**Background**

Supply units near the front carry ammunition, food and water by hand over the last few kilometres, often under fire. They need a radio-driven, six-wheeled cargo ground robot to do it. The buyer equips these units and supports them through field workshops, which have hand tools and little else. It wants 200 robots a year.

**Goals**

- Carry 200 kg at 10 km/h over tracks and fields.
- Climb a slope of one in three, fully laden, for as long as it lasts, and stand on it with the power off.
- Turn on the spot.
- Run for 2.5 hours at an average draw of 700 W, on the 48 V that the units' chargers serve. One person changes the battery without tools.
- Offer a loading space of at least 700 by 1,050 mm, no higher than 650 mm, for loads up to 550 mm tall. Sides at least 150 mm high keep the load in. It is loaded from either end.
- Give the driver a view ahead and behind, with the aerial's foot at least 1.2 m above the ground.
- Stop within a second when the radio link is lost, or when someone standing beside it presses a stop button.
- Get home after a splinter in a tyre or the failure of one motor. A person may lend a hand.

**Constraints**

- Ready to drive: at most 1.5 m long and 1.15 m wide, over the whole movement of the wheels.
- For transport: at most 850 mm high and 2.1 m long.
- Empty mass: at most 180 kg, so that a squad can lift it.
- Clearance: 250 mm under the body when laden, 120 mm under anything beside the wheels.
- Each wheel follows the ground through at least 50 mm of height.
- Outdoor use from -20 to 45 °C, protected to IP54.

---

**What the ground asks of six wheels**

I design for 160 kg empty and 200 kg of load: 360 kg, or 589 N a wheel.

- Slope of one in three, with an assumed rolling resistance of 6 %: 3,532 N × (0.316 + 0.057) × 0.205 m = 270 N m, or 45 N m a wheel.
- Turning on the spot drags the four corner wheels sideways. At a friction of 0.7: 4 × 0.7 × 589 N × 0.46 m / 0.888 m = 854 N a side, or 58 N m a wheel. At 1.1 it is 92 N m.
- Standing on the slope: 3,532 × 0.316 × 0.205 = 229 N m in all.

So a drive needs 45 N m for long and about 100 N m for short.

**1. Fixed wheels, steered by skidding**

Swivelling corner wheels would turn with less effort. To turn on the spot they must swing 46°, and a 410 by 100 mm tyre then reaches 182 mm to each side of its centre. With a track of 888 mm the robot would be 1,252 mm wide, against 1,150 allowed. Fixed wheels win; the drives pay with torque.

**2. Two parallel arms for each wheel**

A single 100 mm arm across the robot would tilt its wheel by the whole 40° of swing. Two equal arms, 95 mm apart, keep it upright. They swing 8° down and 32° up, which gives 10 mm of droop and 50 mm of lift. The wheel moves outward as it rises, so the width grows from 988 to 1,033 mm.

The arms are folded S355 sheet, the lower 4 mm and the upper 3 mm. Ground 16 mm sleeves turn in flanged composite bushes, and one M8 bolt clamps each sleeve between the arm's cheeks. The shock absorber lies on the diagonal between the arms, out of the way of stones.

**3. A motor and reducer at every wheel**

One motor a side in the hull, with chains, would need fewer parts. But one failure would stop a whole side, and the chains would have to follow 60 mm of wheel travel. I put a drive at each wheel:

| | Needed at the wheel | Given |
|---|---|---|
| Lasting torque | 45 N m | 3.8 N m × 14 = 53, rated 50 after losses |
| Short torque | 92 N m | 115, limited by the controller |
| Reducer | 115 N m | 130 N m |
| Brake | 229 N m in all | 8 N m × 14 = 112 each |
| Speed | 130 rpm for 10 km/h | 2,000 / 14 = 143 rpm |

The motor is 100 by 25 mm, in a finned aluminium drum of 122 mm. Stepped planets give 14:1 in one stage. The tyre's middle lies 11 mm from the middle of a double-row 3206 bearing, so weight hardly tilts it; side force does, with 0.7 × 589 × 0.205 = 85 N m. The brakes close by spring. A lever behind each drive opens one by hand, so a dead robot can be pushed.

**4. Airless tyres on split rims**

A splinter would empty an air tyre. These are rubber with open pockets, 3.9 kg each. Two spun 3 mm aluminium halves clamp the tyre's base between steep lips, 2.5 mm a side, and this clamp carries the torque. A workshop changes a tyre with spanners.

**5. A closed hull between the wheels**

The hull is a folded steel box, 384 mm wide, with its floor at 352 mm. The battery goes in at the rear: 48 V × 45 Ah = 2,160 Wh, against 1,750 Wh needed. It slides over a level sill, between flared guides, into two channels and onto a floating socket. Six wing screws hold the hatch.

The pack weighs 13 kg, and if it slid right out it would land on a foot. So a 2 mm leaf of S355 beside it springs a lug into a pocket in its case after 220 mm, 32 mm before its middle passes the sill. A thumb on the leaf's flared end lets it go. The lug's 5 mm of spring costs the leaf some 160 MPa.

Six controllers, fuses and contactor sit on a 6 mm aluminium plate, which leads their heat into the floor. The plate is loaded on the bench and slid in at the front.

**6. A tube frame with a mesh floor**

A 2 mm steel floor would weigh about 15 kg; chain-link mesh weighs 1.6 kg, and lets mud through. Small goods need a box. The frame is 20 by 20 by 1.5 mm S235 tube. Outside the hull's walls each of three cross tubes carries about 170 N at 104 mm: some 30 MPa, or 90 in a jolt of three times the weight. Each end gate drops through 180° once its two pins are pulled.

**7. An arch that folds**

A fixed mast high enough for the aerial breaks the transport height. A double hoop straddles the bed, carries radio, cameras and stop button, and folds rearward on two pairs of discs. A lever clamps each pair of discs, and the ends of a slot stop the arch. If the levers slipped in a hard jolt, it would fall on whoever walks or loads behind, so an 8 mm pin through each pair of discs locks it, upright or folded. A jolt of three times the weight puts some 120 N m on the two pins: 920 N each at 65 mm, or 18 MPa.

**8. Stopping without software**

The button's first contact lies in series with the coils of contactor and brake relay. It parts the battery, and the brakes lose their only supply, even while rolling motors feed the bus.

**Cables**

- One cable a wheel carries phases, sensors and brake, between elbow plugs in the lee of the leg.
- One cable serves the arch. It has a loop at the pivot and runs up inside the front hoop.

**Making 200 a year**

- Hull, brackets, arms, legs and discs: laser-cut and folded sheet, which needs no dedicated tools. Bends have an inner radius of one thickness.
- Bed and arch: sawn or bent tube, welded in jigs, then powder coated with threads and clamped faces masked.
- Drive housings: turned 6061, anodised. Shafts and hubs: turned C45, with the bearing seats ground.
- Pivot bosses: welded into brackets and legs, then reamed on the bench. Mandrels hold the brackets' seats in line while the hull is welded.
- Bought: motors, gear sets, brakes, bearings, shocks, tyres, battery and electrics.

**Order of assembly**

1. Weld and coat hull, bed, gates, arch and legs; press in the bushes.
2. Fit the sockets from outside, and their nuts and the isolator through the hull's top openings; slide in the electrics plate, connect it and close the lids.
3. Bolt on the bed with six M8.
4. Build the drives and bolt them to their legs.
5. Hang shocks, legs and arms; plug in the cables; fit the wheels.
6. Fit gates and arch, close the front, slide in the battery.
7. Test directions, stop button and link loss with the wheels raised.

To reach the electrics later, a workshop unloads the robot and lifts off the bed.

**Check against the brief**

| Target | Verdict |
|---|---|
| 200 kg, 10 km/h | Speed met at 48 V: 143 rpm against 130. Below about 44 V it falls short, so the motor's winding must be matched to the pack's lowest voltage. The frame carries an evenly spread load by calculation; a heavy piece set on an end tube is to be worked out, the mesh floor is to be tested |
| One in three, climbing and standing | Standing met: 229 of 672 N m. Climbing not shown: 45 of 50 N m if all six wheels pull alike, but a rolling resistance of 10 % instead of 6 uses up the rest; uneven grip, soft ground and the motors' heat at 45 °C are to be tested, and call for a stronger motor if they take more |
| Turn on the spot | Met for short turns: 58 to 92 of 115 N m, above the lasting 50 |
| 2.5 h at 700 W, 48 V | Met by a new, warm pack: 1,750 of 2,160 Wh; cold to be tested. A pack at -20 °C or near the end of its life may give less than these 81 %, so a heater or more capacity must be settled with its maker |
| Battery change without tools | Met; a catch stops the 13 kg pack before its middle passes the sill. How hard a pull the catch stands is to be tested |
| Loading space | Met: 800 by 1,180 mm, 775 between the latch pins' noses; deck at 573 |
| Load height, sides | Met: 634 mm under the radio box; sides 167 mm |
| Loading from either end | Met: the open gates hang below the deck, their tubes at 539 mm and lower |
| View, aerial's foot | Aerial's foot met: 1,330 mm. View missed: two cameras look ahead and behind, but a 550 mm load at the front gate hides the nearest 6 m of ground ahead, and anyone lying there. A further camera low at each end must show the ground close by; places clear of the open gates, the radio's inputs and further cores in the arch's cable, whose eight are all taken, are to be worked out |
| Stop within a second | To be tested |
| Splinter in a tyre | Met: no air to lose |
| One motor lost | Met with its brake released: 54 N m from each of five on the slope, for short. At a friction of 1.1 the two wheels left on that side would need 138 N m each to turn on the spot, so there it turns in an arc; a jammed gear would still drag |
| Driving size | Met: 1,330 by 1,033 mm at full lift |
| Transport size | Met: 741 high, 1,873 long |
| Mass | Not shown yet: the budget is 140 kg, my tally nearer 160 before paint, welds and cables, which must stay within the 20 kg left; the first robot is to be weighed |
| Clearance | Met: 302 mm under the hull at full lift, 144 under the drives |
| Wheel travel | Met: 60 mm |
| IP54, -20 to 45 °C | To be tested |
| Repair with hand tools | As drawn, a drive comes off whole after six wheel bolts, one plug and four M6 screws; to be tried in a field workshop |

Weak spots:

- Laden, each spring carries about 760 N and uses some 22 of its 35 mm, so about 20 mm of wheel lift remains.
- The tyre's clamp should hold about 175 N m once the rubber has settled. This is an estimate to be tested.
- The 4 mm drive bracket sees an estimated 220 MPa in a laden turn. It needs a fatigue test.
- Whether the hand levers hold the arch through hard jolts is to be tested. If they slip, the pins still keep it up, but it rattles in their holes.

The model that follows still lacks the low cameras. They guard people, so it can't be released without them.

design.py (build123d, millimetres) builds the pieces and their assembly, and ends with product, the parts list, where each made piece names the folder of its shop programs. Its other words: bodies: what moves as one, the first standing still; joins: how the copies of a body hold; joints: a tree, each at 0 in the pose drawn; stops: copies that meet at the end of a range; loops: pins that close a linkage; couples: gears, screws, belts and cables; rolls: how it runs on the floor; springs: their two ends; cables: drawn only; order: each copy with the way it comes from, and how far; show: about six seconds of the product at work; along: threaded on before the wire is fixed; carries: the load of its use; yearly: how many are made in a year; spec: the ratings, loads, sizes and flows of such a product; drives: what moves each axis; tools: tool points with their payload; tolerances: datums, sizes and fits that matter, by piece. Part 1 of 4:

FILE: design.py
"""Six-wheeled cargo ground robot: x to the right, y to the rear, z up."""
import math

from build123d import *


# Stock
TUBE, TUBE_WALL, TUBE_R = 20, 1.5, 2
THIN, SKIN, PLATE, THICK = 1.2, 1.5, 3, 4  # sheet; each is bent to a radius of its thickness
FOAM, FOAM_SET = 3, 2  # gaskets, as cut and as squeezed
CLEAR = {3: 3.4, 4: 4.5, 5: 5.5, 6: 6.6, 8: 9, 10: 11}
PITCH = {3: 0.5, 4: 0.7, 5: 0.8, 6: 1, 8: 1.25, 10: 1.5, 14: 1.5, 16: 1.5}
BLIND = {4: (10, 13), 6: (13, 17)}  # depth of the thread and of its drill
RIVET_NUT = {4: (6, 9, 3, 15), 5: (7, 10, 5, 17)}  # hole, head, plain neck, length under the head
ROUND_RIVET = {size: head + 0.4 for size, (_, head, _, _) in RIVET_NUT.items()}  # holes in the gaskets
SINK_D = 9  # countersink for M4, ISO 10642
BONDED_SEAL = 1
STUD_L, STUD_FLANGE, STUD_HOLE = 12, 6.5, 7  # weld stud M5, ISO 13918
LEAD = 0.5  # lead-in chamfer
EDGE_BREAK = 0.3  # chamfer on the cut edges of plates that are too large to tumble

# Bed and gates
BED_W, BED_L, BED_Z = 840, 1220, 550
DECK_Z = BED_Z + TUBE
POST_H, MID_RAIL_Z = 150, 645
TOP_RAIL_Z = DECK_Z + POST_H + TUBE / 2
SIDE_X, END_Y = (BED_W - TUBE) / 2, (BED_L - TUBE) / 2
GATE_GAP = 1
POST_Y = END_Y - TUBE - 2 * GATE_GAP
RAIL_END, CAP_SUNK = END_Y - TUBE / 2 - 0.1, 4  # the shut gate stands against the top rails, whose caps are sunk for their welds
MESH_PITCH, MESH_WIRE = 70, 2.5  # across the diamonds of a 50 mm chain link
MESH_LAP = 8  # it is welded on the tubes all round
RIB_T, RIB_L = 2, 440  # flat bars under the mesh, which stand on the hull's walls
GATE_Z = DECK_Z + GATE_GAP + MESH_WIRE  # underside of the gate's lowest bar, clear of the mesh
FOOT_X, FOOT_Y, FOOT_SIZE = 215, 28, 36
HINGE_X, HINGE_OUT, HINGE_Z, LUG_R = 260, 15, 555, 10
LUG_PLAY = 0.7  # a side, for the coat and the scatter of two weldments; the hinge's lock nut is run up only until it touches
FRAME_LUG_X = 11.5
GATE_LUG_X = FRAME_LUG_X - THICK - LUG_PLAY
GATE_OPEN, HEEL = 180, 21
STRAP_H, STRAP_FRONT, STRAP_SIDE, STRAP_DROP = 26, 78, 110, 3
LATCH_PIN_D, LATCH_PIN_L, LATCH_HOLE, STRAP_HOLE, LATCH_PIN_Y, LATCH_PULL = 8, 38.5, 8.2, 8.8, POST_Y - 3, 42
CHAIN_WIRE, CHAIN_PITCH, CHAIN_W, CHAIN_SPAN, CHAIN_Z, CHAIN_LINKS, CHAIN_SWAY = 3, 18, 11, 24, 692, 7, 3

# Hull
HULL_W, HULL_L, HULL_Z = 384, 1060, 352
HULL_H = BED_Z - HULL_Z
HULL_MID, FLOOR_Z = HULL_Z + HULL_H / 2, HULL_Z + SKIN
FRAME_T = 2
TUB_L = HULL_L - 2 * FRAME_T
END_FRAME = (HULL_W, HULL_H, 2 * SKIN)
MOUTH = (310, 151, 16)  # its sill is level with the battery's channels
COVER, COVER_T = (362, 188, 18), 2  # width, height, corner radius; thickness of the front one
HATCH_SCREWS = [(x, z) for x in (-168, 168) for z in (-66, 66)] + [(0, -86), (0, 86)]
COVER_SCREWS = HATCH_SCREWS + [(x, z) for x in (-135, 135) for z in (-86, 86)]
TOP_MOUTH, TOP_LID, TOP_LID_Y, EAR_ROOT = (310, 380, 16), (354, 424, 12), 230, 10  # two service lids under the bed
TOP_SCREWS = [(x, y) for x in (-166, 166) for y in (-160, -55, 55, 160)] + [(x, y) for x in (-110, 0, 110) for y in (-201, 201)]
PORT_D, CABLE_D, ARCH_CABLE_D = 16, 9, 6
PORT_Y, PORT_Z, PORT_IN = (-355, 105, 355), 430, 12  # the wheels' sockets
ELBOW_Z, ELBOW_L = 26, 24  # the plug's outlet: over the wall, and from the socket's axis
ARCH_PORT, ISOLATOR_AT, VENT_AT = (165, 525), (-230, 480), (120, 500)  # y, z on the right wall
PANEL_HOLE, VENT_HOLE, ISOLATOR_L = 22.3, 12.2, 42
RUBBER, RUBBER_SET = 1.5, 1.2  # the isolator's gasket, as cut and as squeezed

# Battery and electrics
PACK_W, PACK_L, PACK_H, PACK_Y, PACK_HANDLE, PACK_BUMPER = 232, 430, 140, 60, 34, 6
PACK_POST_X, PACK_POST_D, PACK_NOSE = 85, 20, (24, 5)  # the runners' noses: length and taper
RUNNER_PLAY = (1.6, 1)  # across, upright
CHANNEL_H, CHANNEL_LEG, CHANNEL_WALL, CHANNEL_X, CHANNEL_L = 20, 15, 2, 133, 405
BEARER_Y = (PACK_Y + TUBE / 2, PACK_Y + 2 + CHANNEL_L)
GUIDE_W, GUIDE_L, GUIDE_FLARE = 20, 57, 25
CATCH_Y, CATCH_ROOT, CATCH_BEND, CATCH_FLAP, CATCH_H, CATCH_GAP = 300, 40, 204, 20, 30, 7.5  # a leaf beside the pack, welded at its root
CATCH_LUG_AT, CATCH_LUG_L, CATCH_LUG_H, CATCH_LUG_Z, CATCH_LEAN = 180, 16, 16, 8, 1.2
PACK_OUT, PACK_POCKET = 220, (26, 7, 20)  # the catch stops the pack there; its pocket's length, depth and height
PACK_Z = FLOOR_Z + TUBE + CHANNEL_WALL
STOP_W, STOP_H, SOCKET_Z, SOCKET_EARS = 120, 110, 75, 84
MOUNT_BORE, MOUNT_NECK, MOUNT_D, MOUNT_LIP = 6, 12, 16, 2  # the rubber grommets that the socket floats on
SOCKET_AT = THICK + MOUNT_LIP
SOCKET_SCREWS = [(way * SOCKET_EARS / 2, SOCKET_Z) for way in (-1, 1)]
PLUG_W, PLUG_H, PLUG_L, SOCKET_L, POLE_X, POLE_D, POLE_IN = 50, 22, 22, 45, 14, 8, 12
PAD_W, PAD_H, PAD_R, PAD_T, PAD_SET = 200, 30, 5, 6, 5  # solid rubber, as cut and as squeezed
TRAY_W, TRAY_L, TRAY_T, TRAY_Y = 280, 490, 6, -265
TRAY_Z = FLOOR_Z + TRAY_T
TRAY_STUDS, TRAY_STUD_L = [(x, y) for x in (-127, 127) for y in (-115, 215)], 15
EAR = 4.5
CONTROLLER, CONVERTER, FUSE_BLOCK, MAIN_FUSE, CONTACTOR = (70, 84, 32), (60, 64, 30), (70, 100, 36), (30, 70, 30), (46, 46, 62)
CONTROLLER_AT = [(side * 100, y) for side in (1, -1) for y in (-175, -55, 65)]
CONVERTER_AT, FUSE_BLOCK_AT, MAIN_FUSE_AT, CONTACTOR_AT, BOARD_AT = (0, -70), (0, 55), (70, 180), (0, 180), (0, -180)
RELAY, RELAY_AT, CHOPPER, CHOPPER_AT = (28, 40, 30), (103, 170), (80, 84, 40), (-72, 180)
EARED = [*((at, CONTROLLER) for at in CONTROLLER_AT), (CONVERTER_AT, CONVERTER), (FUSE_BLOCK_AT, FUSE_BLOCK), (MAIN_FUSE_AT, MAIN_FUSE), (CONTACTOR_AT, CONTACTOR),
         (RELAY_AT, RELAY), (CHOPPER_AT, CHOPPER)]
EAR_SCREWS = [(x, y + way * (size[1] / 2 + 6)) for (x, y), size in EARED for way in (-1, 1)]
BOARD_W, BOARD_L, BOARD_T, STANDOFF_H, STANDOFF_STUD = 90, 70, 1.6, 10, 5
BOARD_HOLES = [(x, y) for x in (-40, 40) for y in (-30, 30)]
BOARD_PLUGS = {"12 V in": (-24, 29), "coil": (0, 29), "radio": (24, 29), "stop button": (-24, -29), "left bus": (-39, 0), "right bus": (39, 0)}
TRAY_WINDOWS = [(BOARD_AT, (60, 90)), (FUSE_BLOCK_AT, (100, 84))]
STANDOFF_AT = [(BOARD_AT[0] + x, BOARD_AT[1] + y) for x, y in BOARD_HOLES]

# Arch
ARCH_W, ARCH_TOP, ARCH_FOOT, ARCH_Y, HOOP_GAP, HOOP_R = 950, 1330, 520, 217.5, 75, 60
HOOP_X, HOOP_H, HOOP_Y = (ARCH_W - TUBE) / 2, ARCH_TOP - ARCH_FOOT - TUBE / 2, (HOOP_GAP + TUBE) / 2
TIE_Z = (905, 1233)
DISC_R, DISC_Z, DISC_X, CLAMP_R, ARCH_FOLD = 85, 540, ARCH_W / 2 - TUBE, 65, 90
PIVOT_HOLE, NECK_SLOT, ARCH_PIN_L = 10.3, 10.6, 18.5
STUB_L, STUB_Y = DISC_X - 2 * THICK - BED_W / 2, 45
BOX_W, BOX_D, BOX_H, BOX_X = 300, 190, 92, 206
BOX_TOP = ARCH_TOP - TUBE
BOX_Z = BOX_TOP - BOX_H
BOX_RIM, LID_T, STOP_BUTTON_Z = 20, 2, BOX_TOP - 42
BOX_WALL_H = BOX_H - SKIN  # walls and ends stand on the flange
BOX_FLANGE, BOX_LID = (BOX_W, BOX_D, 1), (BOX_W, BOX_D, 3)
BOX_GASKET, BOX_MOUTH = (BOX_W - 2 * THIN, BOX_D - 2 * THIN, 1), (BOX_W - 2 * BOX_RIM, BOX_D - 2 * BOX_RIM, 6)
LID_SCREWS = [(x, y) for x in (-115, 0, 115) for y in (-86, 86)] + [(x, y) for x in (-141, 141) for y in (-45, 45)]
ANTENNA_X, ANTENNA_H, ANTENNA_HOLE, PIPE_CLAMP_X = 325, 200, 10.5, (58, 262)
ARCH_CABLE_X, ARCH_CABLE_HOLE = 300, 14
CLIP_Y, CLIP_RISE, CLIP_REACH, CLIP_T = 110, 5.3, 13, 1.6  # the arch cable's P-clip, under the right side tube
BOX_VENT_AT = (-80, 0)
STOP_BUTTON_X, CAMERA_X, CAMERA_DROP, PINHOLE = 70, -70, 60, 5
RADIO, RADIO_AT, CAMERA = (70, 90, 24), (5, 0), (26, 26, 22)
RADIO_SCREWS = [(RADIO_AT[0], RADIO_AT[1] + way * (RADIO[1] / 2 + 6)) for way in (-1, 1)]

# Stop button, as its data sheet gives it
EMERGENCY_STOP_D = 22  # threaded body in the hole
EMERGENCY_STOP_COLLAR = 29.5  # collar diameter
EMERGENCY_STOP_COLLAR_H = 11  # collar height
EMERGENCY_STOP_HEAD = 40  # mushroom head diameter
EMERGENCY_STOP_HEAD_H = 19  # head height
EMERGENCY_STOP_RISE = 39  # head's top above the panel, without a key
EMERGENCY_STOP_TRAVEL = 5  # travel to the latch
EMERGENCY_STOP_KEY_D = 0  # lock barrel in the head, 0 for twist release
EMERGENCY_STOP_PANEL = 2  # panel thickness that it is drawn for
EMERGENCY_STOP_MAX_PANEL = 5  # thickest panel
EMERGENCY_STOP_NUT = 29  # fixing ring diameter
EMERGENCY_STOP_NUT_H = 6  # fixing ring height
EMERGENCY_STOP_DEEP = 47  # depth behind the panel's front, without solder tabs
EMERGENCY_STOP_BLOCK_W = 10  # width of one contact block
EMERGENCY_STOP_BLOCK_L = 38  # length of the contact blocks
EMERGENCY_STOP_BLOCKS = 2  # contact blocks side by side
EMERGENCY_STOP_SCREW = 5.5  # head of a terminal screw, turned from behind (0: solder tabs)
EMERGENCY_STOP_TERM_W = 0  # solder tab's width (0: screw terminals)
EMERGENCY_STOP_TERM_T = 0  # solder tab's thickness
EMERGENCY_STOP_TERM_L = 0  # solder tab's length

# Suspension
AXLE_PITCH, TYRE_R = 460, 205
AXLES = (-AXLE_PITCH, 0, AXLE_PITCH)
BED_BOLTS = [(side * FOOT_X, y + side * FOOT_Y) for side in (1, -1) for y in AXLES]
PIVOT_X, PIVOT_Z, PIVOT_RISE = 223, 390, 95
ARM_L, ARM_DROOP, ARM_R = 100, 40, 15
ARM_DROP, ARM_SWING = 8, 32  # degrees that the arms swing down and up from there
ARM_WEB, ARM_FOLD, ARM_ROOT = 40, 22, 6  # the web's length, where its bend begins, and its blend into the cheek
ARM_DX, ARM_DZ = ARM_L * math.cos(math.radians(ARM_DROOP)), ARM_L * math.sin(math.radians(ARM_DROOP))
KNEE_X, KNEE_Z = PIVOT_X + ARM_DX, PIVOT_Z - ARM_DZ
LEG_W, LEG_EDGE = 137, 17
PIN_D, PIN_BORE, BUSH_D, BUSH_L, BUSH_FLANGE, BUSH_WALL = 16, 8.5, 18, 12, 24, 1
SEAT_BOSS_D, SEAT_BOSS_L = 22, BUSH_L - BUSH_WALL
END_PLAY, FORK_PLAY, PIVOT_BOLT_L = 1, 0.3, 160
PIN_L = LEG_W + 2 * BUSH_WALL + END_PLAY
FORK_W = PIN_L + FORK_PLAY
INNER_Z, INNER_WINDOW, LEG_WINDOW, BRACKET_WINDOW = 370, (100, 140, 15), (70, 50, 12), (62, 60, 12)
GUSSET_L, GUSSET_H, GUSSET_T, GUSSET_TOE, GUSSET_SNIPE = 40, 45, 2, 4, 2
CHEEK_Y = [y + way * (LEG_W - PLATE) / 2 for y in AXLES for way in (-1, 1)]
GUSSET_AT = [(y, FLOOR_Z + TUBE * (abs(y - BEARER_Y[0]) < TUBE / 2)) for y in CHEEK_Y[1:-1]]  # one stands on the front bearer; the end frames back the first and last cheek
LEG_Z, LEG_H, LEG_SCREWS = 308, 140, [(y, z) for y in (-47, 47) for z in (325, 395)]
LEG_COVER_W, LEG_COVER_D, LEG_COVER_Z, LEG_COVER_H = 122, 20, 312, 140
DRIVE_X, BRACKET_W, BRACKET_D = 335, 130, 71
BRACKET_HEEL, BRACKET_SIDE, BRACKET_SHOULDER, BRACKET_THROAT, BRACKET_TOP = -26, -17, 86, 109, 205  # heights over the axle
BRACKET_NECK = 23
WINDOW_W, WINDOW_H, WINDOW_IN, WINDOW_Z = 32, 72, 39, 47


def shock_at(lift):
    """The shock's length and lean, with the arms swung up by so many degrees."""
    droop = math.radians(ARM_DROOP - lift)
    across, down = ARM_L * math.cos(droop), PIVOT_RISE + ARM_L * math.sin(droop)
    return math.hypot(across, down), math.degrees(math.atan2(across, down))


(SHOCK_L, SHOCK_LEAN), (LONG_L, LONG_LEAN), (SHORT_L, SHORT_LEAN) = shock_at(0), shock_at(-ARM_DROP), shock_at(ARM_SWING)
EYE_D, EYE_BORE, EYE_W, SHOCK_ROD, SEAT_D, SEAT_TOP, SEAT_LOW = 28, 20, 20, 10, 46, 32, 22
COIL_D, COIL_WIRE, BUFFER_D, BUFFER_L, BUFFER_GIVE = 42, 5.5, 24, 18, 8
SHOCK_BARREL = SHORT_L - SEAT_LOW - BUFFER_L  # meets the buffer at the end of the swing; the arms have room for its give
SPACER_D, SPACER_L = 23, 47

# Wheel drive: stations along its axis, outward from the bracket's face
DRUM_D, DRUM_PCD = 122, 111
FLUTE_D, FLUTE_DEPTH, FLUTE_L, FLUTE_ANGLES = 12, 3, 54, [sector + angle for sector in range(0, 360, 45) for angle in (15, 30)]
BELL_D, BELL_PILOT, BELL_BORE, BELL_END, BELL_FLANGE, BELL_FLOOR, BOSS_D, BELL_HOLE = 98, -5, 84, -13, 5, 8, 40, 24
CAP_D, CAP_BORE, CAP_END, CAP_T, CAP_PORT = 96, 92, -57, 6, 35
ORING_D, ORING_CORD, GROOVE_D, GROOVE_W = 88, 2, 88.8, 2.7
LEAD_HOLE, LEAD_R, LEAD_ANGLES, PHASE_D, SIGNAL_D = 6.5, 38.5, (67.5, 82.5, 97.5, 112.5), 3.2, 4.5  # a hole for the sensors' cable, and one for each phase
BRAKE_D, BRAKE_L, BRAKE_PCD, BRAKE_SHAFT, BRAKE_FLAT, SHAFT_END = 68, 32, 56, 12, 4.5, -17
RELEASE_D, RELEASE_FLATS, RELEASE_AT, RELEASE_L, RELEASE_TURN = 10, 6, -63.5, 42, 60  # the brake's hand release
RELEASE_RING, RELEASE_CORD, RELEASE_GROOVE = 7.5, 1.5, (7.6, 2)
STATOR_D, STATOR_BORE, STATOR_AT, STATOR_L, WINDING, AIR_GAP, MAGNET_BORE = 100, 75, 16, 25, 5, 0.6, 62
MOTOR_POLES = 20
HALL_PITCH = 120 / (MOTOR_POLES / 2)  # the sensors stand 120 electrical degrees apart
SHRINK, KEYWAY_W, KEYWAY_DEPTH, KEY_SCREW_L = 0.08, 4.1, 1.5, 12  # the stator goes into the housing at 150 C, and a screw keys it
SMALL, LARGE = (15, 32, 9, 20.4), (30, 62, 23.8, 38.7)  # bearings 6002 and 3206, both sealed, clearance C3: bore, outside, width, inner ring
SMALL_JOURNAL, SMALL_SEAT = SMALL[0] + 0.005, SMALL[1] + 0.01  # the middles of k5 and H6: the outer rings slide
LARGE_JOURNAL, LARGE_SEAT = LARGE[0] + 0.01, LARGE[1] - 0.01  # the middles of k6 and M6
ROTOR_BEARING_AT, WHEEL_BEARING_AT = (11, 47.5), 86
WAVE_D, WAVE_BORE, WAVE_T, WAVE_H = 31.6, 26.4, 0.4, 1.6
HUB_SEAT, HUB_WEB, HUB_WEB_T, HUB_BOSS, HUB_END, HUB_BORE, HUB_LIP, COLLAR_D = 18, 33, 3, 25, 45, 58, 66, 20
MODULE, SUN_TEETH, PLANET_TEETH, RING_TEETH = 0.8, 15, (45, 18), 78  # the sun drives each planet's large gear, and its small one runs in the ring
RATIO = 1 + PLANET_TEETH[0] * RING_TEETH / (SUN_TEETH * PLANET_TEETH[1])
SUN_D, SUN_HEX, SUN_HEX_SEAT, SUN_HEX_L = MODULE * SUN_TEETH, 8, 8.06, 11
GEARS_AT, GEARS_D, RING_AT, RING_W, RING_D, RING_RIM, RING_END, MOTOR_END = 58, 88, 68, 6, 100, 72, 79, 71
RING_PIN, RING_PCD, RING_PIN_DEPTH = 4, 84, 6
RING_PIN_HOLE = RING_PIN + 0.1
SHAFT_NOSE = GEARS_AT - 0.5
SUN_BROACH_L, SUN_DRILL_L = SUN_HEX_L + 1, SUN_HEX_L + 5  # from the shaft's nose
CARRIER_D, CARRIER_END, STUB_D, HEX, HEX_SEAT, HEX_AT, HEX_END, STUB_END = 60, 83, 20, 17, 16.94, 111, 127, 146
GEAR_FLANGE, GEAR_STEP_D, GEAR_STEP, NOSE_D, NOSE_END, RIB_D = 80, 96, 86, 74, 119.5, 55
CIRCLIP_AT, CIRCLIP_T, CIRCLIP_GROOVE = WHEEL_BEARING_AT + LARGE[2], 2, (65, 2.15)  # DIN 472
SEAL_D, SEAL_W = 40, 7
FLANGE_AT, FLANGE_T, FLANGE_D, WHEEL_PCD, PILOT_D, PILOT_L = 123, 8, 92, 76, 40, 5.5
NUT_AT, NUT_RECESS, LIGHT_D, LIGHT_PCD = 128.5, 32, 18, 66
PILOT_END = FLANGE_AT + FLANGE_T + PILOT_L

# Wheel
TYRE_X, TYRE_W, SHOULDER_R, CROWN_R, LUGS = 444, 100, 176, 183, 12
LUG = [(30, 50), (17, 14), (0, -8), (-14, -8), (-20, 3), (-3, 22), (9, 50)]  # along the tread, across it
POCKET, NOTCH, POCKET_DEPTH = [(-32, 133.5), (32, 133.5), (13.5, 170.5), (-13.5, 170.5)], [(0, 141), (25.5, 169), (-25.5, 169)], 48
RIM_D, RIM_T, RIM_BEND, RIM_FLARE, RIM_LIP, RIM_PCD = 244, 3, 4, 85, 9, 200
RIM_JOINT = DRIVE_X + FLANGE_AT + FLANGE_T + RIM_T
TYRE_BORE = 238  # stretched onto the rim
BEAD = 40  # the rim's seat reaches this far to each side of the tyre's middle
BEAD_SQUEEZE = 2.5  # a side: the rim bolts clamp the tyre's base between the two lips, which drive it
RECESS_R = 133  # the lips lie sunk in the tyre's walls
OUTER_DEPTH, INNER_DEPTH = TYRE_X + BEAD - RIM_JOINT, RIM_JOINT - TYRE_X + BEAD

# Cargo
CRATE_W, CRATE_L, CRATE_H, CRATE_Y, CRATE_SKID, CRATE_TILT, BATTEN_W, BATTEN_T = 316, 780, 192, -562, 56, 2.2, 46, 18

UP = (Align.CENTER, Align.CENTER, Align.MIN)
DOWN = (Align.CENTER, Align.CENTER, Align.MAX)


def polar(pcd, count, start=0):
    return [(pcd / 2 * math.cos(a), pcd / 2 * math.sin(a)) for a in (math.radians(start + k * 360 / count) for k in range(count))]


def around(radius, *angles):
    return [polar(2 * radius, 1, angle)[0] for angle in angles]


MOUNT_HOLES = around(DRUM_PCD / 2, 45, 135, 202.5, 337.5)  # all four lie between the bracket's flanges
GEAR_HOLES, BELL_HOLES, LEAD_HOLES, CAP_HOLES = polar(DRUM_PCD, 4), polar(DRUM_PCD, 2, 67.5), around(LEAD_R, *LEAD_ANGLES), around(LEAD_R, 20, 160, 270)
BRAKE_HOLES, RING_PINS = polar(BRAKE_PCD, 3, 30), polar(RING_PCD, 3, 60)
WHEEL_HOLES, LIGHT_HOLES, RIM_HOLES = polar(WHEEL_PCD, 6), polar(LIGHT_PCD, 6, 30), polar(RIM_PCD, 8)


# Sketches that several pieces share
def tube_section(plane=Plane.XY):
    with BuildSketch(plane) as section:
        RectangleRounded(TUBE, TUBE, TUBE_R)
        RectangleRounded(TUBE - 2 * TUBE_WALL, TUBE - 2 * TUBE_WALL, TUBE_R - TUBE_WALL, mode=Mode.SUBTRACT)
    return section.sketch


def channel(width, depth, t, plane):
    """A folded U: its back lies on the sketch's x axis, and its flanges rise along y."""
    with BuildSketch(plane) as section:
        with Locations((0, depth)):
            RectangleRounded(width, 2 * depth, 2 * t)
            RectangleRounded(width - 2 * t, 2 * (depth - t), t, mode=Mode.SUBTRACT)
        Rectangle(width, depth, align=(Align.CENTER, Align.MIN), mode=Mode.INTERSECT)
    return section.sketch


def outline(points, plane=Plane.XY):
    """A polygon; a third number in a point rounds that corner."""
    with BuildSketch(plane) as shape:
        corners = [p[:2] for p in points]
        clockwise = sum(a[0] * b[1] - a[1] * b[0] for a, b in zip(corners, corners[1:] + corners[:1])) < 0
        Polygon(*(corners[::-1] if clockwise else corners), align=None)
        for x, y, radius in (p for p in points if len(p) == 3):
            fillet(shape.vertices().sort_by_distance((x, y))[0], radius)
    return shape.sketch


def chamfered(points):
    """The corners of a turned section (radius, z); a third number in a point chamfers that corner."""
    corners = []
    for before, point, after in zip(points[-1:] + points, points, points[1:] + points[:1]):
        if len(point) == 2:
            corners.append(point)
            continue
        for other in (before, after):
            share = point[2] / math.dist(point[:2], other[:2])
            corners.append((point[0] + (other[0] - point[0]) * share, point[1] + (other[1] - point[1]) * share))
    return corners


def turned(points):
    return outline(chamfered(points), Plane.XZ)


def ring_section(bore, outside, low, high):
    return turned([(bore / 2, low), (outside / 2, low), (outside / 2, high), (bore / 2, high)])


def circles(points, d, plane=Plane.XY):
    with BuildSketch(plane) as holes:
        with Locations(*points):
            Circle(d / 2)
    return holes.sketch


def hexagon(across, z=0):
    with BuildSketch(Plane.XY.offset(z)) as shape:
        RegularPolygon(across / 2, 6, major_radius=False)
    return shape.sketch


def tap(points, size, z, way):
    """Blind tapped holes in the piece being built, from the face at z."""
    face, (thread, drill) = Plane.XY.offset(z), BLIND[size]
    extrude(circles(points, size, face), way * thread, mode=Mode.SUBTRACT)
    extrude(circles(points, size - PITCH[size], face), way * drill, mode=Mode.SUBTRACT)


def pierce(points, d, plane=Plane.XY, reach=300):
    """Through holes in the piece being built."""
    extrude(circles(points, d, plane), reach, both=True, mode=Mode.SUBTRACT)


def window(size, x, z):
    """A lightening hole in the back of the channel being built."""
    with BuildSketch(Plane((x, 0, z), x_dir=(0, 1, 0), z_dir=(1, 0, 0))) as opening:
        RectangleRounded(*size)
    extrude(opening.sketch, THICK, both=True, mode=Mode.SUBTRACT)


# Bed and gates
def tube(length):
    with BuildPart() as part:
        extrude(tube_section(), length / 2, both=True)
    return part.part


def make_side_tube():
    return tube(BED_L - 2 * SKIN)


def make_cross_tube():
    return tube(BED_W - 2 * TUBE)


def make_post():
    return tube(POST_H)


def make_mid_rail():
    return tube(POST_Y - TUBE)


def make_gate_bar():
    return tube(BED_W)


def make_top_rail():
    with BuildPart() as rail:
        extrude(tube_section(), RAIL_END, both=True)
        pierce([(STRAP_DROP, -LATCH_PIN_Y), (STRAP_DROP, LATCH_PIN_Y)], LATCH_HOLE, Plane.YZ)
    return rail.part


def make_tube_cap():
    with BuildPart() as cap:
        with BuildSketch():
            RectangleRounded(TUBE - 2 * TUBE_WALL - 0.2, TUBE - 2 * TUBE_WALL - 0.2, 1)
        extrude(amount=SKIN)
    return cap.part


def make_bed_cap():
    """Covers a side tube's sawn end."""
    with BuildPart() as cap:
        with BuildSketch():
            RectangleRounded(TUBE, TUBE, TUBE_R)
        extrude(amount=SKIN)
    return cap.part


def make_bed_foot():
    with BuildPart() as foot:
        half = FOOT_SIZE / 2
        extrude(outline([(-half, TUBE / 2 - FOOT_Y), (half, TUBE / 2 - FOOT_Y), (half, half, 8), (-half, half, 8)]), THICK)
        pierce([(0, 0)], CLEAR[8])
    return foot.part


def make_deck_rib():
    with BuildPart() as rib:
        Box(RIB_T, TUBE, RIB_L)
    return rib.part


def make_mesh():
    """Woven of spirals; drawn as one flat net"""
    width, length = BED_W - 2 * (TUBE - MESH_LAP), BED_L - 2 * (TUBE - MESH_LAP)
    reach = (MESH_PITCH - MESH_WIRE * math.sqrt(2)) / 2
    eyes = [(i * MESH_PITCH / 2, j * MESH_PITCH / 2) for i in range(-12, 13) for j in range(-18, 19) if (i + j) % 2 == 0]
    diamonds = [Wire.make_polygon([(x + reach, y), (x, y + reach), (x - reach, y), (x, y - reach)]) for x, y in eyes]
    with BuildPart() as mesh:
        extrude(Face(Wire.make_rect(width + 2 * MESH_PITCH, length + 2 * MESH_PITCH), diamonds), MESH_WIRE, dir=(0, 0, 1), clean=False)
        with BuildSketch(Plane.XY.offset(-1)):
            Rectangle(width, length)
            with GridLocations(2 * SIDE_X, POST_Y, 2, 3):
                Rectangle(TUBE + 4, TUBE + 30, mode=Mode.SUBTRACT)  # round the posts
        extrude(amount=2 * MESH_WIRE, clean=False, mode=Mode.INTERSECT)
    return max(mesh.part.solids(), key=lambda solid: solid.volume)


def make_frame_lug():
    """Round the hinge pin; x points to the bed."""
    with BuildPart() as lug:
        extrude(outline([(HINGE_OUT, BED_Z - HINGE_Z + 2), (HINGE_OUT, DECK_Z - HINGE_Z - 2), (-LUG_R, LUG_R, 9), (-LUG_R, -LUG_R, 9), (6, -LUG_R, 6)]), THICK / 2, both=True)
        pierce([(0, 0)], 8.4)
    return lug.part


def make_gate_lug():
    low = GATE_Z - HINGE_Z
    heel = [(-HEEL, HINGE_Z - BED_Z), (-LUG_R, HINGE_Z - BED_Z, 3)]  # meets the frame's underside when the gate hangs open
    with BuildPart() as lug:
        extrude(outline([(HINGE_OUT, low + 2), (HINGE_OUT, low + TUBE - 2), (-HEEL, low + TUBE - 2, 26), *heel, (-LUG_R, -LUG_R, 9), (LUG_R, -LUG_R, 9), (LUG_R, low - 2, 4)]), THICK / 2, both=True)
        pierce([(0, 0)], 8.4)
    return lug.part


def make_latch_strap():
    """Round the gate's corner: one leg along -x on the gate, one along y beside the rail."""
    with BuildPart() as strap:
        inner = [(-STRAP_FRONT, 0), (0, 0, PLATE), (0, STRAP_SIDE)]
        outer = [(PLATE, STRAP_SIDE), (PLATE, -PLATE, 2 * PLATE), (-STRAP_FRONT, -PLATE)]
        extrude(outline(inner + outer), STRAP_H / 2, both=True)
        ends = [strap.edges().filter_by(Axis.Y).group_by(Axis.X)[0], strap.edges().filter_by(Axis.X).group_by(Axis.Y)[-1]]
        fillet(ends[0] + ends[1], 5)
        pierce([(BED_L / 2 - LATCH_PIN_Y, 0)], STRAP_HOLE, Plane.YZ, 10)
        pierce([(-x, 0) for x in (22, 44, 66)], 5, Plane.XZ, 10)  # plug welds
    return strap.part


def make_latch_pin(length=LATCH_PIN_L):
    """Its ball, 8.5 from the tip, springs out behind the rail or the discs; the ball is left out"""
    with BuildPart() as pin:
        revolve(turned([(0, -length), (LATCH_PIN_D / 2, -length, 1), (LATCH_PIN_D / 2, 0), (6, 0), (6, 2.5), (0, 2.5)]))
        Box(4, 8, 11.5, align=UP)
        with Locations((0, -11.6, 7)):
            Torus(11.6, 0.9, rotation=(0, 0, 90))  # pull ring
    return pin.part


def make_chain():
    """The latch pin's tether: it hangs in a loop from its two end links, at z = 0. Its loose links are drawn as one stiff piece"""
    with BuildPart(mode=Mode.PRIVATE) as link:
        with BuildLine() as path:
            half, radius = (CHAIN_PITCH + CHAIN_WIRE - CHAIN_W) / 2 + 0.4, (CHAIN_W - CHAIN_WIRE) / 2
            Line((radius, -half), (radius, half))
            CenterArc((0, half), radius, 0, 180)
            Line((-radius, half), (-radius, -half))
            CenterArc((0, -half), radius, 180, 180)
        sweep(circles([(0, 0)], CHAIN_WIRE, Plane((radius, -half, 0), z_dir=(0, 1, 0))), path.line)
    with BuildPart() as chain:
        for k in range(CHAIN_LINKS):
            for way in (-1, 1):
                inward = max(k - CHAIN_LINKS + 3, 0) * 2.3
                add(Pos(0, way * (CHAIN_SPAN / 2 - inward), -k * CHAIN_PITCH) * Rot(0, 0, 90 * (k % 2)) * Rot(90, 0, 0) * link.part)
        add(Pos(0, 0, -(CHAIN_LINKS - 0.45) * CHAIN_PITCH) * Rot(0, 90, 0) * link.part)
    return chain.part


# Hull
def make_hull_tub():
    """The floor's underside lies on z = 0."""
    wall = Plane.YZ.offset(HULL_W / 2)
    with BuildPart() as tub:
        extrude(channel(HULL_W, HULL_H - THIN, SKIN, Plane.XZ), TUB_L / 2, both=True)
        pierce([(y, PORT_Z - HULL_Z) for y in PORT_Y], PORT_D + 0.2, Plane.YZ)
        pierce([(x, TRAY_Y + y) for x, y in TRAY_STUDS], 5, reach=5)  # for self-clinching studs
        for (y, z), d in ((ARCH_PORT, PORT_D + 0.2), (ISOLATOR_AT, PANEL_HOLE), (VENT_AT, VENT_HOLE)):
            pierce([(y, z - HULL_Z)], d, wall, 5)
    return tub.part


def make_hull_top():
    with BuildPart() as top:
        with BuildSketch() as plan:
            Rectangle(HULL_W, TUB_L)
            with Locations(*[(0, y) for y in AXLES]):
                Rectangle(2 * (PIVOT_X + LEG_EDGE), min(LEG_W, TUB_L - 2 * AXLE_PITCH))  # ears over the brackets
            fillet(plan.vertices().filter_by(lambda corner: abs(abs(corner.X) - HULL_W / 2) < 0.01 and abs(corner.Y) < AXLE_PITCH), EAR_ROOT)
            fillet(plan.vertices().group_by(Axis.X)[0] + plan.vertices().group_by(Axis.X)[-1], 3)
            with GridLocations(0, 2 * TOP_LID_Y, 1, 2):
                RectangleRounded(*TOP_MOUTH, mode=Mode.SUBTRACT)
        extrude(amount=THIN)
        chamfer(top.faces().filter_by(Plane.XY).edges(), EDGE_BREAK)
        pierce(BED_BOLTS, CLEAR[8])
        pierce([(x, way * TOP_LID_Y + y) for way in (-1, 1) for x, y in TOP_SCREWS], RIVET_NUT[4][0])
    return top.part


def make_top_gasket():
    with BuildPart() as gasket:
        with BuildSketch():
            RectangleRounded(*TOP_LID)
            RectangleRounded(*TOP_MOUTH, mode=Mode.SUBTRACT)
        extrude(amount=FOAM)
        pierce(TOP_SCREWS, ROUND_RIVET[4])
    return gasket.part


def make_top_lid():
    with BuildPart() as lid:
        with BuildSketch():
            RectangleRounded(*TOP_LID)
        extrude(amount=SKIN)
        chamfer(lid.faces().filter_by(Plane.XY).edges(), EDGE_BREAK)
        pierce(TOP_SCREWS, CLEAR[4])
    return lid.part


def make_end_frame():
    with BuildPart() as frame:
        with BuildSketch():
            RectangleRounded(*END_FRAME)
            RectangleRounded(*MOUTH, mode=Mode.SUBTRACT)
        extrude(amount=FRAME_T)
        inner, outer = frame.faces().filter_by(Plane.XY).sort_by(Axis.Z)
        chamfer(outer.edges() + inner.inner_wires()[0].edges(), EDGE_BREAK)  # the inner face's outline lies in the weld
        pierce(COVER_SCREWS, RIVET_NUT[5][0])
    return frame.part


def make_hull_gasket():
    with BuildPart() as gasket:
        with BuildSketch():
            RectangleRounded(*COVER)
            RectangleRounded(*MOUTH, mode=Mode.SUBTRACT)
        extrude(amount=FOAM)
        pierce(COVER_SCREWS, ROUND_RIVET[5])
    return gasket.part


def hull_cover(t, screws):
    with BuildPart() as cover:
        with BuildSketch():
            RectangleRounded(*COVER)
        extrude(amount=t)
        chamfer(cover.faces().filter_by(Plane.XY).edges(), EDGE_BREAK)
        pierce(screws, CLEAR[5])
    return cover.part


def make_front_cover():
    return hull_cover(COVER_T, COVER_SCREWS)


def make_battery_hatch():
    return hull_cover(PLATE, HATCH_SCREWS)


def make_battery_pad():
    with BuildPart() as pad:
        with BuildSketch():
            RectangleRounded(PAD_W, PAD_H, PAD_R)
        extrude(amount=PAD_T)
    return pad.part


def make_bearer():
    return tube(HULL_W - 6 * SKIN)


def make_hull_gusset():
    """Backs the wall behind an inner bracket's cheek, and ties it to the floor: x runs inward, y up."""
    with BuildPart() as gusset:
        extrude(outline(chamfered([(0, 0, GUSSET_SNIPE), (GUSSET_L, 0), (GUSSET_L, GUSSET_TOE), (GUSSET_TOE, GUSSET_H), (0, GUSSET_H)])), GUSSET_T / 2, both=True)
    return gusset.part


def make_battery_channel():
    half, t = CHANNEL_H / 2, CHANNEL_WALL
    with BuildPart() as guide:
        inner = [(half - t, CHANNEL_LEG), (half - t, t), (t - half, t), (t - half, CHANNEL_LEG)]
        extrude(outline([(-half, CHANNEL_LEG), (-half, 0), (half, 0), (half, CHANNEL_LEG), *inner]), CHANNEL_L)
    return guide.part


def make_battery_guide():
    """An angle that flares out from the channel's mouth."""
    t = CHANNEL_WALL
    with BuildPart() as guide:
        extrude(outline([(0, 0), (GUIDE_W, 0), (GUIDE_W, t), (t, t), (t, GUIDE_W), (0, GUIDE_W)]), GUIDE_L)
    return guide.part


def make_battery_catch():
    """Drawn as the pack holds it aside; it is bent 2 degrees toward the pack at its root. x runs outward from the pack, y to the rear."""
    x, t, bend, flap, slant = CATCH_GAP, CHANNEL_WALL, CATCH_BEND, CATCH_FLAP, CHANNEL_WALL / math.sqrt(2)
    with BuildPart() as catch:
        extrude(outline([(x, 0), (x, bend, 2 * t), (x + flap, bend + flap), (x + flap + slant, bend + flap - slant), (x + t, bend - (math.sqrt(2) - 1) * t, t), (x + t, 0)]), CATCH_H)
        with Locations((0, CATCH_ROOT, 0)):
            Box(4 * CATCH_FLAP, CATCH_BEND, 2, align=(Align.CENTER, Align.MIN, Align.MIN), mode=Mode.SUBTRACT)  # behind its root it swings free of the channel
    return catch.part


def make_catch_lug():
    """Its front leans, so that a pull draws it into the pack's pocket; its rear is a ramp for the pack's way in."""
    with BuildPart() as lug:
        extrude(outline([(0.2, CATCH_LUG_AT - CATCH_LEAN), (CATCH_GAP, CATCH_LUG_AT), (CATCH_GAP, CATCH_LUG_AT + CATCH_LUG_L), (0.2, CATCH_LUG_AT + 1)], Plane.XY.offset(CATCH_LUG_Z)), CATCH_LUG_H)
    return lug.part


def make_battery_stop():
    with BuildPart() as stop:
        with BuildSketch():
            add(outline([(-STOP_W / 2, 0), (STOP_W / 2, 0), (STOP_W / 2, STOP_H, 10), (-STOP_W / 2, STOP_H, 10)]))
            with Locations((0, SOCKET_Z)):
                RectangleRounded(PLUG_W + 6, PLUG_H + 6, 2, mode=Mode.SUBTRACT)
        extrude(amount=THICK)
        pierce(SOCKET_SCREWS, 4)  # tapped M4
    return stop.part


def make_heat_plate():
    with BuildPart() as plate:
        with BuildSketch():
            RectangleRounded(TRAY_W, TRAY_L, 10)
            for at, size in TRAY_WINDOWS:
                with Locations(at):
                    RectangleRounded(*size, 10, mode=Mode.SUBTRACT)
        extrude(amount=TRAY_T)
        pierce(TRAY_STUDS, CLEAR[5] + 0.5)
        pierce(EAR_SCREWS, 4)  # tapped M4
        pierce(STANDOFF_AT, 3)  # tapped M3
    return plate.part


def make_control_board():
    with BuildPart() as board:
        Box(BOARD_W, BOARD_L, BOARD_T, align=UP)
        pierce(BOARD_HOLES, 3.2)
    return board.part


# Arch
def hoop():
    """The foot of its centre line lies on z = 0."""
    with BuildPart() as part:
        with BuildLine(Plane.XZ) as path:
            FilletPolyline((-HOOP_X, 0), (-HOOP_X, HOOP_H), (HOOP_X, HOOP_H), (HOOP_X, 0), radius=HOOP_R)
        sweep(tube_section(Plane((-HOOP_X, 0, 0))), path.line)
    return part.part


def make_front_hoop():
    with BuildPart() as front:
        add(hoop())
        extrude(circles([(ARCH_CABLE_X, 0)], ARCH_CABLE_HOLE, Plane.XY.offset(HOOP_H)), -TUBE, mode=Mode.SUBTRACT)
    return front.part


def make_rear_hoop():
    with BuildPart() as rear:
        add(hoop())
        pierce([(ANTENNA_X, 0)], ANTENNA_HOLE, Plane.XY.offset(HOOP_H), TUBE)
    return rear.part


def make_arch_tie():
    return tube(HOOP_GAP)


def make_arch_stub():
    return tube(STUB_L)


def make_arch_disc():
    with BuildPart() as disc:
        Cylinder(DISC_R, THICK, align=UP)
        pierce([(0, 0)], PIVOT_HOLE)
        pierce([(0, CLAMP_R)], STRAP_HOLE)  # for the pin that locks the arch
        with Locations((0, -CLAMP_R)):
            Box(NECK_SLOT, NECK_SLOT, THICK, align=UP, mode=Mode.SUBTRACT)  # for the clamp bolt's square neck
    return disc.part


def make_frame_disc():
    with BuildPart() as disc:
        with BuildSketch():
            Circle(DISC_R)
            Circle(PIVOT_HOLE / 2, mode=Mode.SUBTRACT)
        extrude(amount=THICK)
        revolve(ring_section(2 * CLAMP_R - NECK_SLOT, 2 * CLAMP_R + NECK_SLOT, 0, THICK).rotate(Axis.Z, 270 - ARCH_FOLD), revolution_arc=ARCH_FOLD, mode=Mode.SUBTRACT)
        with PolarLocations(CLAMP_R, 2, 270 - ARCH_FOLD, ARCH_FOLD, endpoint=True):
            Box(NECK_SLOT, 10.1, THICK, align=UP, mode=Mode.SUBTRACT)  # the slot's ends stop the arch
        pierce([(0, CLAMP_R), (CLAMP_R, 0)], LATCH_HOLE)  # the pin locks the arch upright in one, folded in the other
    return disc.part


def make_radio_box():
    """Its roof lies on z = 0 and its two long walls rise; it hangs the other way up. Its cut edges all lie in the welds to the ends and the flange."""
    with BuildPart() as box:
        extrude(channel(BOX_D, BOX_WALL_H, THIN, Plane.YZ), BOX_W / 2 - SKIN, both=True)
        pierce([(ANTENNA_X - BOX_X, -HOOP_Y)], ANTENNA_HOLE, reach=5)
        pierce([(ARCH_CABLE_X - BOX_X, HOOP_Y)], ARCH_CABLE_HOLE, reach=5)
        pierce([(CAMERA_X, CAMERA_DROP)], PINHOLE, Plane.XZ)
        pierce([(STOP_BUTTON_X, BOX_TOP - STOP_BUTTON_Z)], PANEL_HOLE, Plane.XZ.offset(BOX_D / 2), 5)
    return box.part


def make_box_end():
    """Caps the box, and is welded all round; its lower edge lies on y = 0."""
    half = BOX_D / 2
    with BuildPart() as end:
        extrude(outline([(-half, 0), (half, 0), (half, BOX_WALL_H, 2 * THIN), (-half, BOX_WALL_H, 2 * THIN)]), SKIN)
    return end.part


def make_box_flange():
    with BuildPart() as flange:
        with BuildSketch():
            RectangleRounded(*BOX_FLANGE)
            RectangleRounded(*BOX_MOUTH, mode=Mode.SUBTRACT)
        extrude(amount=SKIN)
        outer, inner = flange.faces().filter_by(Plane.XY).sort_by(Axis.Z)
        chamfer(outer.edges() + inner.inner_wires()[0].edges(), EDGE_BREAK)  # the inner face's outline lies in the weld
        pierce(LID_SCREWS, RIVET_NUT[4][0])
    return flange.part


def make_box_gasket():
    with BuildPart() as gasket:
        with BuildSketch():
            RectangleRounded(*BOX_GASKET)
            RectangleRounded(*BOX_MOUTH, mode=Mode.SUBTRACT)
        extrude(amount=FOAM)
        pierce(LID_SCREWS, ROUND_RIVET[4])
    return gasket.part


def make_box_lid():
    with BuildPart() as lid:
        with BuildSketch():
            RectangleRounded(*BOX_LID)
        extrude(amount=LID_T)
        chamfer(lid.faces().filter_by(Plane.XY).edges(), EDGE_BREAK)
        pierce(LID_SCREWS + RADIO_SCREWS, CLEAR[4])
        pierce([BOX_VENT_AT], VENT_HOLE)
    return lid.part


# Suspension: x points outward, y along the pivots
def make_inner_bracket():
    """Round the lower inner pivot."""
    back, top, low = HULL_W / 2 - PIVOT_X, BED_Z - THIN - PIVOT_Z, INNER_Z - PIVOT_Z
    tongue, floor = LEG_W / 2 - 2 * PLATE - 0.5, HULL_Z + 2 * SKIN - PIVOT_Z
    with BuildPart() as bracket:
        extrude(channel(LEG_W, LEG_EDGE - back, PLATE, Plane((back, 0, low), x_dir=(0, -1, 0))), top - low)
        fillet(bracket.edges().filter_by(Axis.Y).group_by(Axis.X)[-1].group_by(Axis.Z)[0], LEG_EDGE)
        pierce([(0, 0), (0, PIVOT_RISE)], SEAT_BOSS_D + 0.2, Plane.XZ)
        extrude(outline([(-tongue, low), (-tongue, floor, 6), (tongue, floor, 6), (tongue, low)], Plane.YZ.offset(back)), PLATE)  # leads the pull of the lower arm into the floor
        window(INNER_WINDOW, back, (top + low) / 2)
    return bracket.part


def arm(t):
    """From the inner pivot along x; the web lies toward +z."""
    near, far, back = (ARM_L - ARM_WEB) / 2, (ARM_L + ARM_WEB) / 2, ARM_FOLD + 2 * t
    with BuildPart() as part:
        with BuildSketch(Plane.XZ) as cheek:
            with Locations((ARM_L / 2, 0)):
                SlotCenterToCenter(ARM_L, 2 * ARM_R)
            add(outline([(near, 0), (far, 0), (far, back), (near, back)]))
            fillet([cheek.vertices().sort_by_distance((x, ARM_R))[0] for x in (near, far)], ARM_ROOT)
        extrude(amount=FORK_W, both=True)
        extrude(channel(FORK_W + 2 * t, back + ARM_R, t, Plane((0, 0, back), x_dir=(0, -1, 0), z_dir=(1, 0, 0))), 2 * ARM_L, both=True, mode=Mode.INTERSECT)
        pierce([(0, 0), (ARM_L, 0)], 8.4, Plane.XZ)
    return part.part


def make_lower_arm():
    """The thicker one: it takes the wheel's pull and its knocks."""
    return arm(THICK)


def make_upper_arm():
    return arm(PLATE)


def pivot_pin_section():
    radius, bore = PIN_D / 2 - 0.02, PIN_BORE / 2
    return [(bore, -PIN_L / 2), (radius, -PIN_L / 2, LEAD), (radius, PIN_L / 2, LEAD), (bore, PIN_L / 2)]


def make_pivot_pin():
    """A sleeve, which the through bolt clamps between the arm's bare cheeks."""
    with BuildPart() as pin:
        revolve(turned(pivot_pin_section()))
    return pin.part


def make_pivot_boss():
    """Holds a bush over its whole length; z = 0 is flush with the cheek's outside."""
    with BuildPart() as boss:
        revolve(turned([(BUSH_D / 2, -SEAT_BOSS_L), (SEAT_BOSS_D / 2, -SEAT_BOSS_L), (SEAT_BOSS_D / 2, 0), (BUSH_D / 2, 0, LEAD)]))
    return boss.part


def shock_spacer_section():
    bore, spigot, end = PIN_D / 2 + 0.1, EYE_BORE / 2 + 0.04, 0.2 - EYE_W / 2
    return [(bore, end), (spigot, end, LEAD), (spigot, 0), (SPACER_D / 2, 0), (SPACER_D / 2, SPACER_L), (bore, SPACER_L, 1)]


def make_shock_spacer():
    """Its spigot is pressed into the shock's eye, and is the eye's bush."""
    with BuildPart() as spacer:
        revolve(turned(shock_spacer_section()))
    return spacer.part


def make_leg():
    """Round the lower outer pivot."""
    back = DRIVE_X + PLATE - KNEE_X
    with BuildPart() as leg:
        extrude(channel(LEG_W, back + LEG_EDGE, PLATE, Plane((back, 0, LEG_Z - KNEE_Z), x_dir=(0, 1, 0))), LEG_H)
        fillet(leg.edges().filter_by(Axis.Y).group_by(Axis.X)[0], LEG_EDGE - 1)
        pierce([(0, 0), (0, PIVOT_RISE)], SEAT_BOSS_D + 0.2, Plane.XZ)
        pierce([(y, z - KNEE_Z) for y, z in LEG_SCREWS], CLEAR[8], Plane.YZ.offset(back), 5)
        window(LEG_WINDOW, back, LEG_Z + 46 - KNEE_Z)
    return leg.part


def make_leg_cover():
    with BuildPart() as cover:
        extrude(channel(LEG_COVER_W, LEG_COVER_D, THIN, Plane((LEG_COVER_D, 0, 0), x_dir=(0, 1, 0))), LEG_COVER_H)
    return cover.part


def make_drive_bracket():
    """The axle passes through its outer face at the origin."""
    inner, bend = -BRACKET_D, -2 * THICK
    with BuildPart() as bracket:
        extrude(channel(BRACKET_W, BRACKET_D, THICK, Plane((0, 0, BRACKET_HEEL), x_dir=(0, 1, 0))), BRACKET_TOP - BRACKET_HEEL)
        neck = [(inner, BRACKET_SHOULDER), (-BRACKET_NECK, BRACKET_THROAT, 12), (-BRACKET_NECK, BRACKET_TOP), (inner, BRACKET_TOP)]
        heel = [(bend, BRACKET_HEEL), (inner, BRACKET_SIDE), (inner, BRACKET_HEEL)]  # the flanges reach past the lower drive screws
        for cut_away in (neck, heel):
            extrude(outline(cut_away, Plane.XZ), BRACKET_W, both=True, mode=Mode.SUBTRACT)
        with BuildSketch(Plane.XZ):
            with Locations((-WINDOW_IN, WINDOW_Z)):
                RectangleRounded(WINDOW_W, WINDOW_H, 8)
        extrude(amount=BRACKET_W, both=True, mode=Mode.SUBTRACT)
        with BuildSketch(Plane.YZ):  # closes the ring round the drive's pilot
            Circle(DRUM_D / 2)
            with Locations((0, BRACKET_HEEL)):
                Rectangle(BRACKET_W, BRACKET_W, align=(Align.CENTER, Align.MIN), mode=Mode.SUBTRACT)
        extrude(amount=-THICK)
        pierce([(0, 0)], BELL_D + 0.4, Plane.YZ, 5)
        pierce(MOUNT_HOLES, CLEAR[6], Plane.YZ, 5)
        pierce([(y, z - TYRE_R) for y, z in LEG_SCREWS], CLEAR[8], Plane.YZ, 5)
        window(BRACKET_WINDOW, 0, BRACKET_TOP - 45)
    return bracket.part


def make_inner_plate():
    """Closes the drive bracket; the plug and the key for the upper drive screws pass through its slots, that for the lower ones under it."""
    low = BRACKET_SIDE + 2
    with BuildPart() as plate:
        with BuildSketch():
            with Locations((0, (low + BRACKET_SHOULDER) / 2)):
                RectangleRounded(BRACKET_W - THICK, BRACKET_SHOULDER - low, 3)
            with Locations((0, CAP_PORT + 7)):
                SlotOverall(56, 26, rotation=90, mode=Mode.SUBTRACT)
            with Locations(*MOUNT_HOLES[:2]):
                SlotOverall(32, 16, rotation=90, mode=Mode.SUBTRACT)
        extrude(amount=THIN)
    return plate.part


def make_bush():
    with BuildPart() as bush:
        revolve(turned([(PIN_D / 2, BUSH_WALL), (BUSH_FLANGE / 2, BUSH_WALL), (BUSH_FLANGE / 2, 0), (BUSH_D / 2, 0), (BUSH_D / 2, BUSH_WALL - BUSH_L, 0.4), (PIN_D / 2, BUSH_WALL - BUSH_L)]))
    return bush.part

def make_shock_body():
    """From its eye along z; the piston stops at the barrel's head, and the buffer keeps it off the floor."""
    head = SHOCK_BARREL - 4
    floor = head - 8 - (LONG_L - SHORT_L) - BUFFER_GIVE - 4
    with BuildPart() as body:
        revolve(turned([(0, 11), (8, 11), (8, 14), (12, 18), (12, SEAT_TOP - 6), (SEAT_D / 2, SEAT_TOP - 6), (SEAT_D / 2, SEAT_TOP), (12, SEAT_TOP), (12, SHOCK_BARREL),
                        (SHOCK_ROD / 2 + 0.05, SHOCK_BARREL), (SHOCK_ROD / 2 + 0.05, head), (9, head), (9, floor), (0, floor)]))
        extrude(circles([(0, 0)], EYE_D, Plane.XZ), EYE_W / 2, both=True)
        pierce([(0, 0)], EYE_BORE, Plane.XZ)
    return body.part


def make_shock_rod():
    piston, seat = SHOCK_BARREL - 4 - (LONG_L - SHOCK_L), SHOCK_L - SEAT_LOW
    with BuildPart() as rod:
        revolve(turned([(0, piston - 8), (8.95, piston - 8), (8.95, piston), (SHOCK_ROD / 2, piston), (SHOCK_ROD / 2, seat), (SEAT_D / 2, seat), (SEAT_D / 2, seat + 5), (8, seat + 5), (8, SHOCK_L - 11), (0, SHOCK_L - 11)]))
        extrude(circles([(0, SHOCK_L)], EYE_D, Plane.XZ), EYE_W / 2, both=True)
        pierce([(0, SHOCK_L)], EYE_BORE, Plane.XZ)
    return rod.part


def make_shock_buffer():
    seat = SHOCK_L - SEAT_LOW
    with BuildPart() as buffer:
        revolve(turned([(SHOCK_ROD / 2, seat - BUFFER_L), (BUFFER_D / 2, seat - BUFFER_L, 2), (BUFFER_D / 2, seat), (SHOCK_ROD / 2, seat)]))
    return buffer.part


def make_shock_spring():
    """Eight working coils of two pitches, drawn as the sleeve that they fill"""
    with BuildPart() as spring:
        revolve(ring_section(COIL_D - 2 * COIL_WIRE, COIL_D, 0, SHOCK_L - SEAT_LOW - SEAT_TOP))
    return spring.part


# Wheel drive: z along the axle, y up
def end_bell_section():
    seat, boss = ROTOR_BEARING_AT[0] - WAVE_H, ROTOR_BEARING_AT[0] + SMALL[2]
    spigot, groove = CAP_BORE / 2 - 0.03, (BELL_END + BELL_PILOT - GROOVE_W) / 2
    return [(BELL_BORE / 2, BELL_END), (spigot, BELL_END, LEAD), (spigot, groove), (GROOVE_D / 2, groove), (GROOVE_D / 2, groove + GROOVE_W), (spigot, groove + GROOVE_W), (spigot, BELL_PILOT),
            (BELL_D / 2, BELL_PILOT, LEAD), (BELL_D / 2, 0), (DRUM_D / 2, 0, LEAD), (DRUM_D / 2, BELL_FLANGE), (STATOR_D / 2, BELL_FLANGE), (STATOR_D / 2, BELL_FLOOR, LEAD),
            (BOSS_D / 2, BELL_FLOOR), (BOSS_D / 2, boss, LEAD), (SMALL_SEAT / 2, boss, LEAD), (SMALL_SEAT / 2, seat), (BELL_HOLE / 2, seat), (BELL_HOLE / 2, 0), (BELL_BORE / 2, 0)]


def make_end_bell():
    with BuildPart() as bell:
        revolve(turned(end_bell_section()))
        pierce(MOUNT_HOLES, CLEAR[6])
        with Locations(Plane.XY.reverse()), Locations(*[(x, -y) for x, y in BELL_HOLES]):
            CounterSinkHole(CLEAR[4] / 2, SINK_D / 2, BELL_FLANGE + 1, 90)
        with Locations(Plane.XY.offset(BELL_FLOOR)), Locations(*LEAD_HOLES):
            CounterSinkHole(LEAD_HOLE / 2, LEAD_HOLE / 2 + 1, BELL_FLOOR + 1, 90)
        pierce(BRAKE_HOLES, 3)  # tapped M3
        pierce(CAP_HOLES, 4)  # tapped M4
    return bell.part


def bell_cover_section():
    floor = CAP_END + CAP_T
    return [(RELEASE_D / 2, CAP_END), (CAP_D / 2, CAP_END, 1), (CAP_D / 2, BELL_PILOT), (CAP_BORE / 2, BELL_PILOT, 0.8), (CAP_BORE / 2, floor), (RELEASE_D / 2, floor, 1)]


def make_bell_cover():
    """A cup over the brake: with it off, the leads lie open, and their slack is stowed in its end."""
    with BuildPart() as cover:
        revolve(turned(bell_cover_section()))
        pierce(CAP_HOLES, CLEAR[4])
        pierce([(0, CAP_PORT)], PORT_D)  # tapped M16 x 1.5 for the socket
    return cover.part


def make_release_lever():
    """Hangs down behind the inner plate, where a hand reaches it from below."""
    with BuildPart() as lever:
        with BuildSketch():
            Circle(9)
            SlotCenterPoint((0, -RELEASE_L / 2), (0, 0), 10)
        extrude(amount=PLATE)
        with BuildSketch():
            Circle(RELEASE_D / 2 + 0.1)
            Rectangle(RELEASE_FLATS + 0.2, 2 * RELEASE_D, mode=Mode.INTERSECT)
        extrude(amount=PLATE, mode=Mode.SUBTRACT)
    return lever.part


def motor_housing_section():
    mouth, bore, shoulder = STATOR_D / 2 + 0.025, (STATOR_D - SHRINK) / 2, STATOR_AT + STATOR_L
    wall, lip = ROTOR_BEARING_AT[1], ROTOR_BEARING_AT[1] + SMALL[2]
    return [(mouth, BELL_FLANGE, LEAD), (DRUM_D / 2, BELL_FLANGE, LEAD), (DRUM_D / 2, MOTOR_END, LEAD), (RING_D / 2 + 0.02, MOTOR_END, LEAD), (RING_D / 2 + 0.02, RING_AT), (GEARS_D / 2, RING_AT), (GEARS_D / 2, GEARS_AT),
            (BELL_HOLE / 2, GEARS_AT), (BELL_HOLE / 2, lip), (SMALL_SEAT / 2, lip), (SMALL_SEAT / 2, wall, LEAD), (mouth - 2, wall), (mouth - 2, shoulder), (bore, shoulder), (bore, STATOR_AT - 1), (mouth, STATOR_AT - 2)]


def make_motor_housing():
    with BuildPart() as housing:
        revolve(turned(motor_housing_section()))
        flutes = around((DRUM_D + FLUTE_D) / 2 - FLUTE_DEPTH, *FLUTE_ANGLES)
        extrude(circles(flutes, FLUTE_D, Plane.XY.offset(BELL_FLANGE)), FLUTE_L, mode=Mode.SUBTRACT)  # cooling ribs, between the screws
        tap(MOUNT_HOLES, 6, BELL_FLANGE, 1)
        tap(BELL_HOLES, 4, BELL_FLANGE, 1)
        tap(GEAR_HOLES, 6, MOTOR_END, -1)
        extrude(circles([(0, STATOR_AT + STATOR_L / 2)], 4, Plane.XZ), DRUM_D, mode=Mode.SUBTRACT)  # tapped M4 for the key screw
    return housing.part
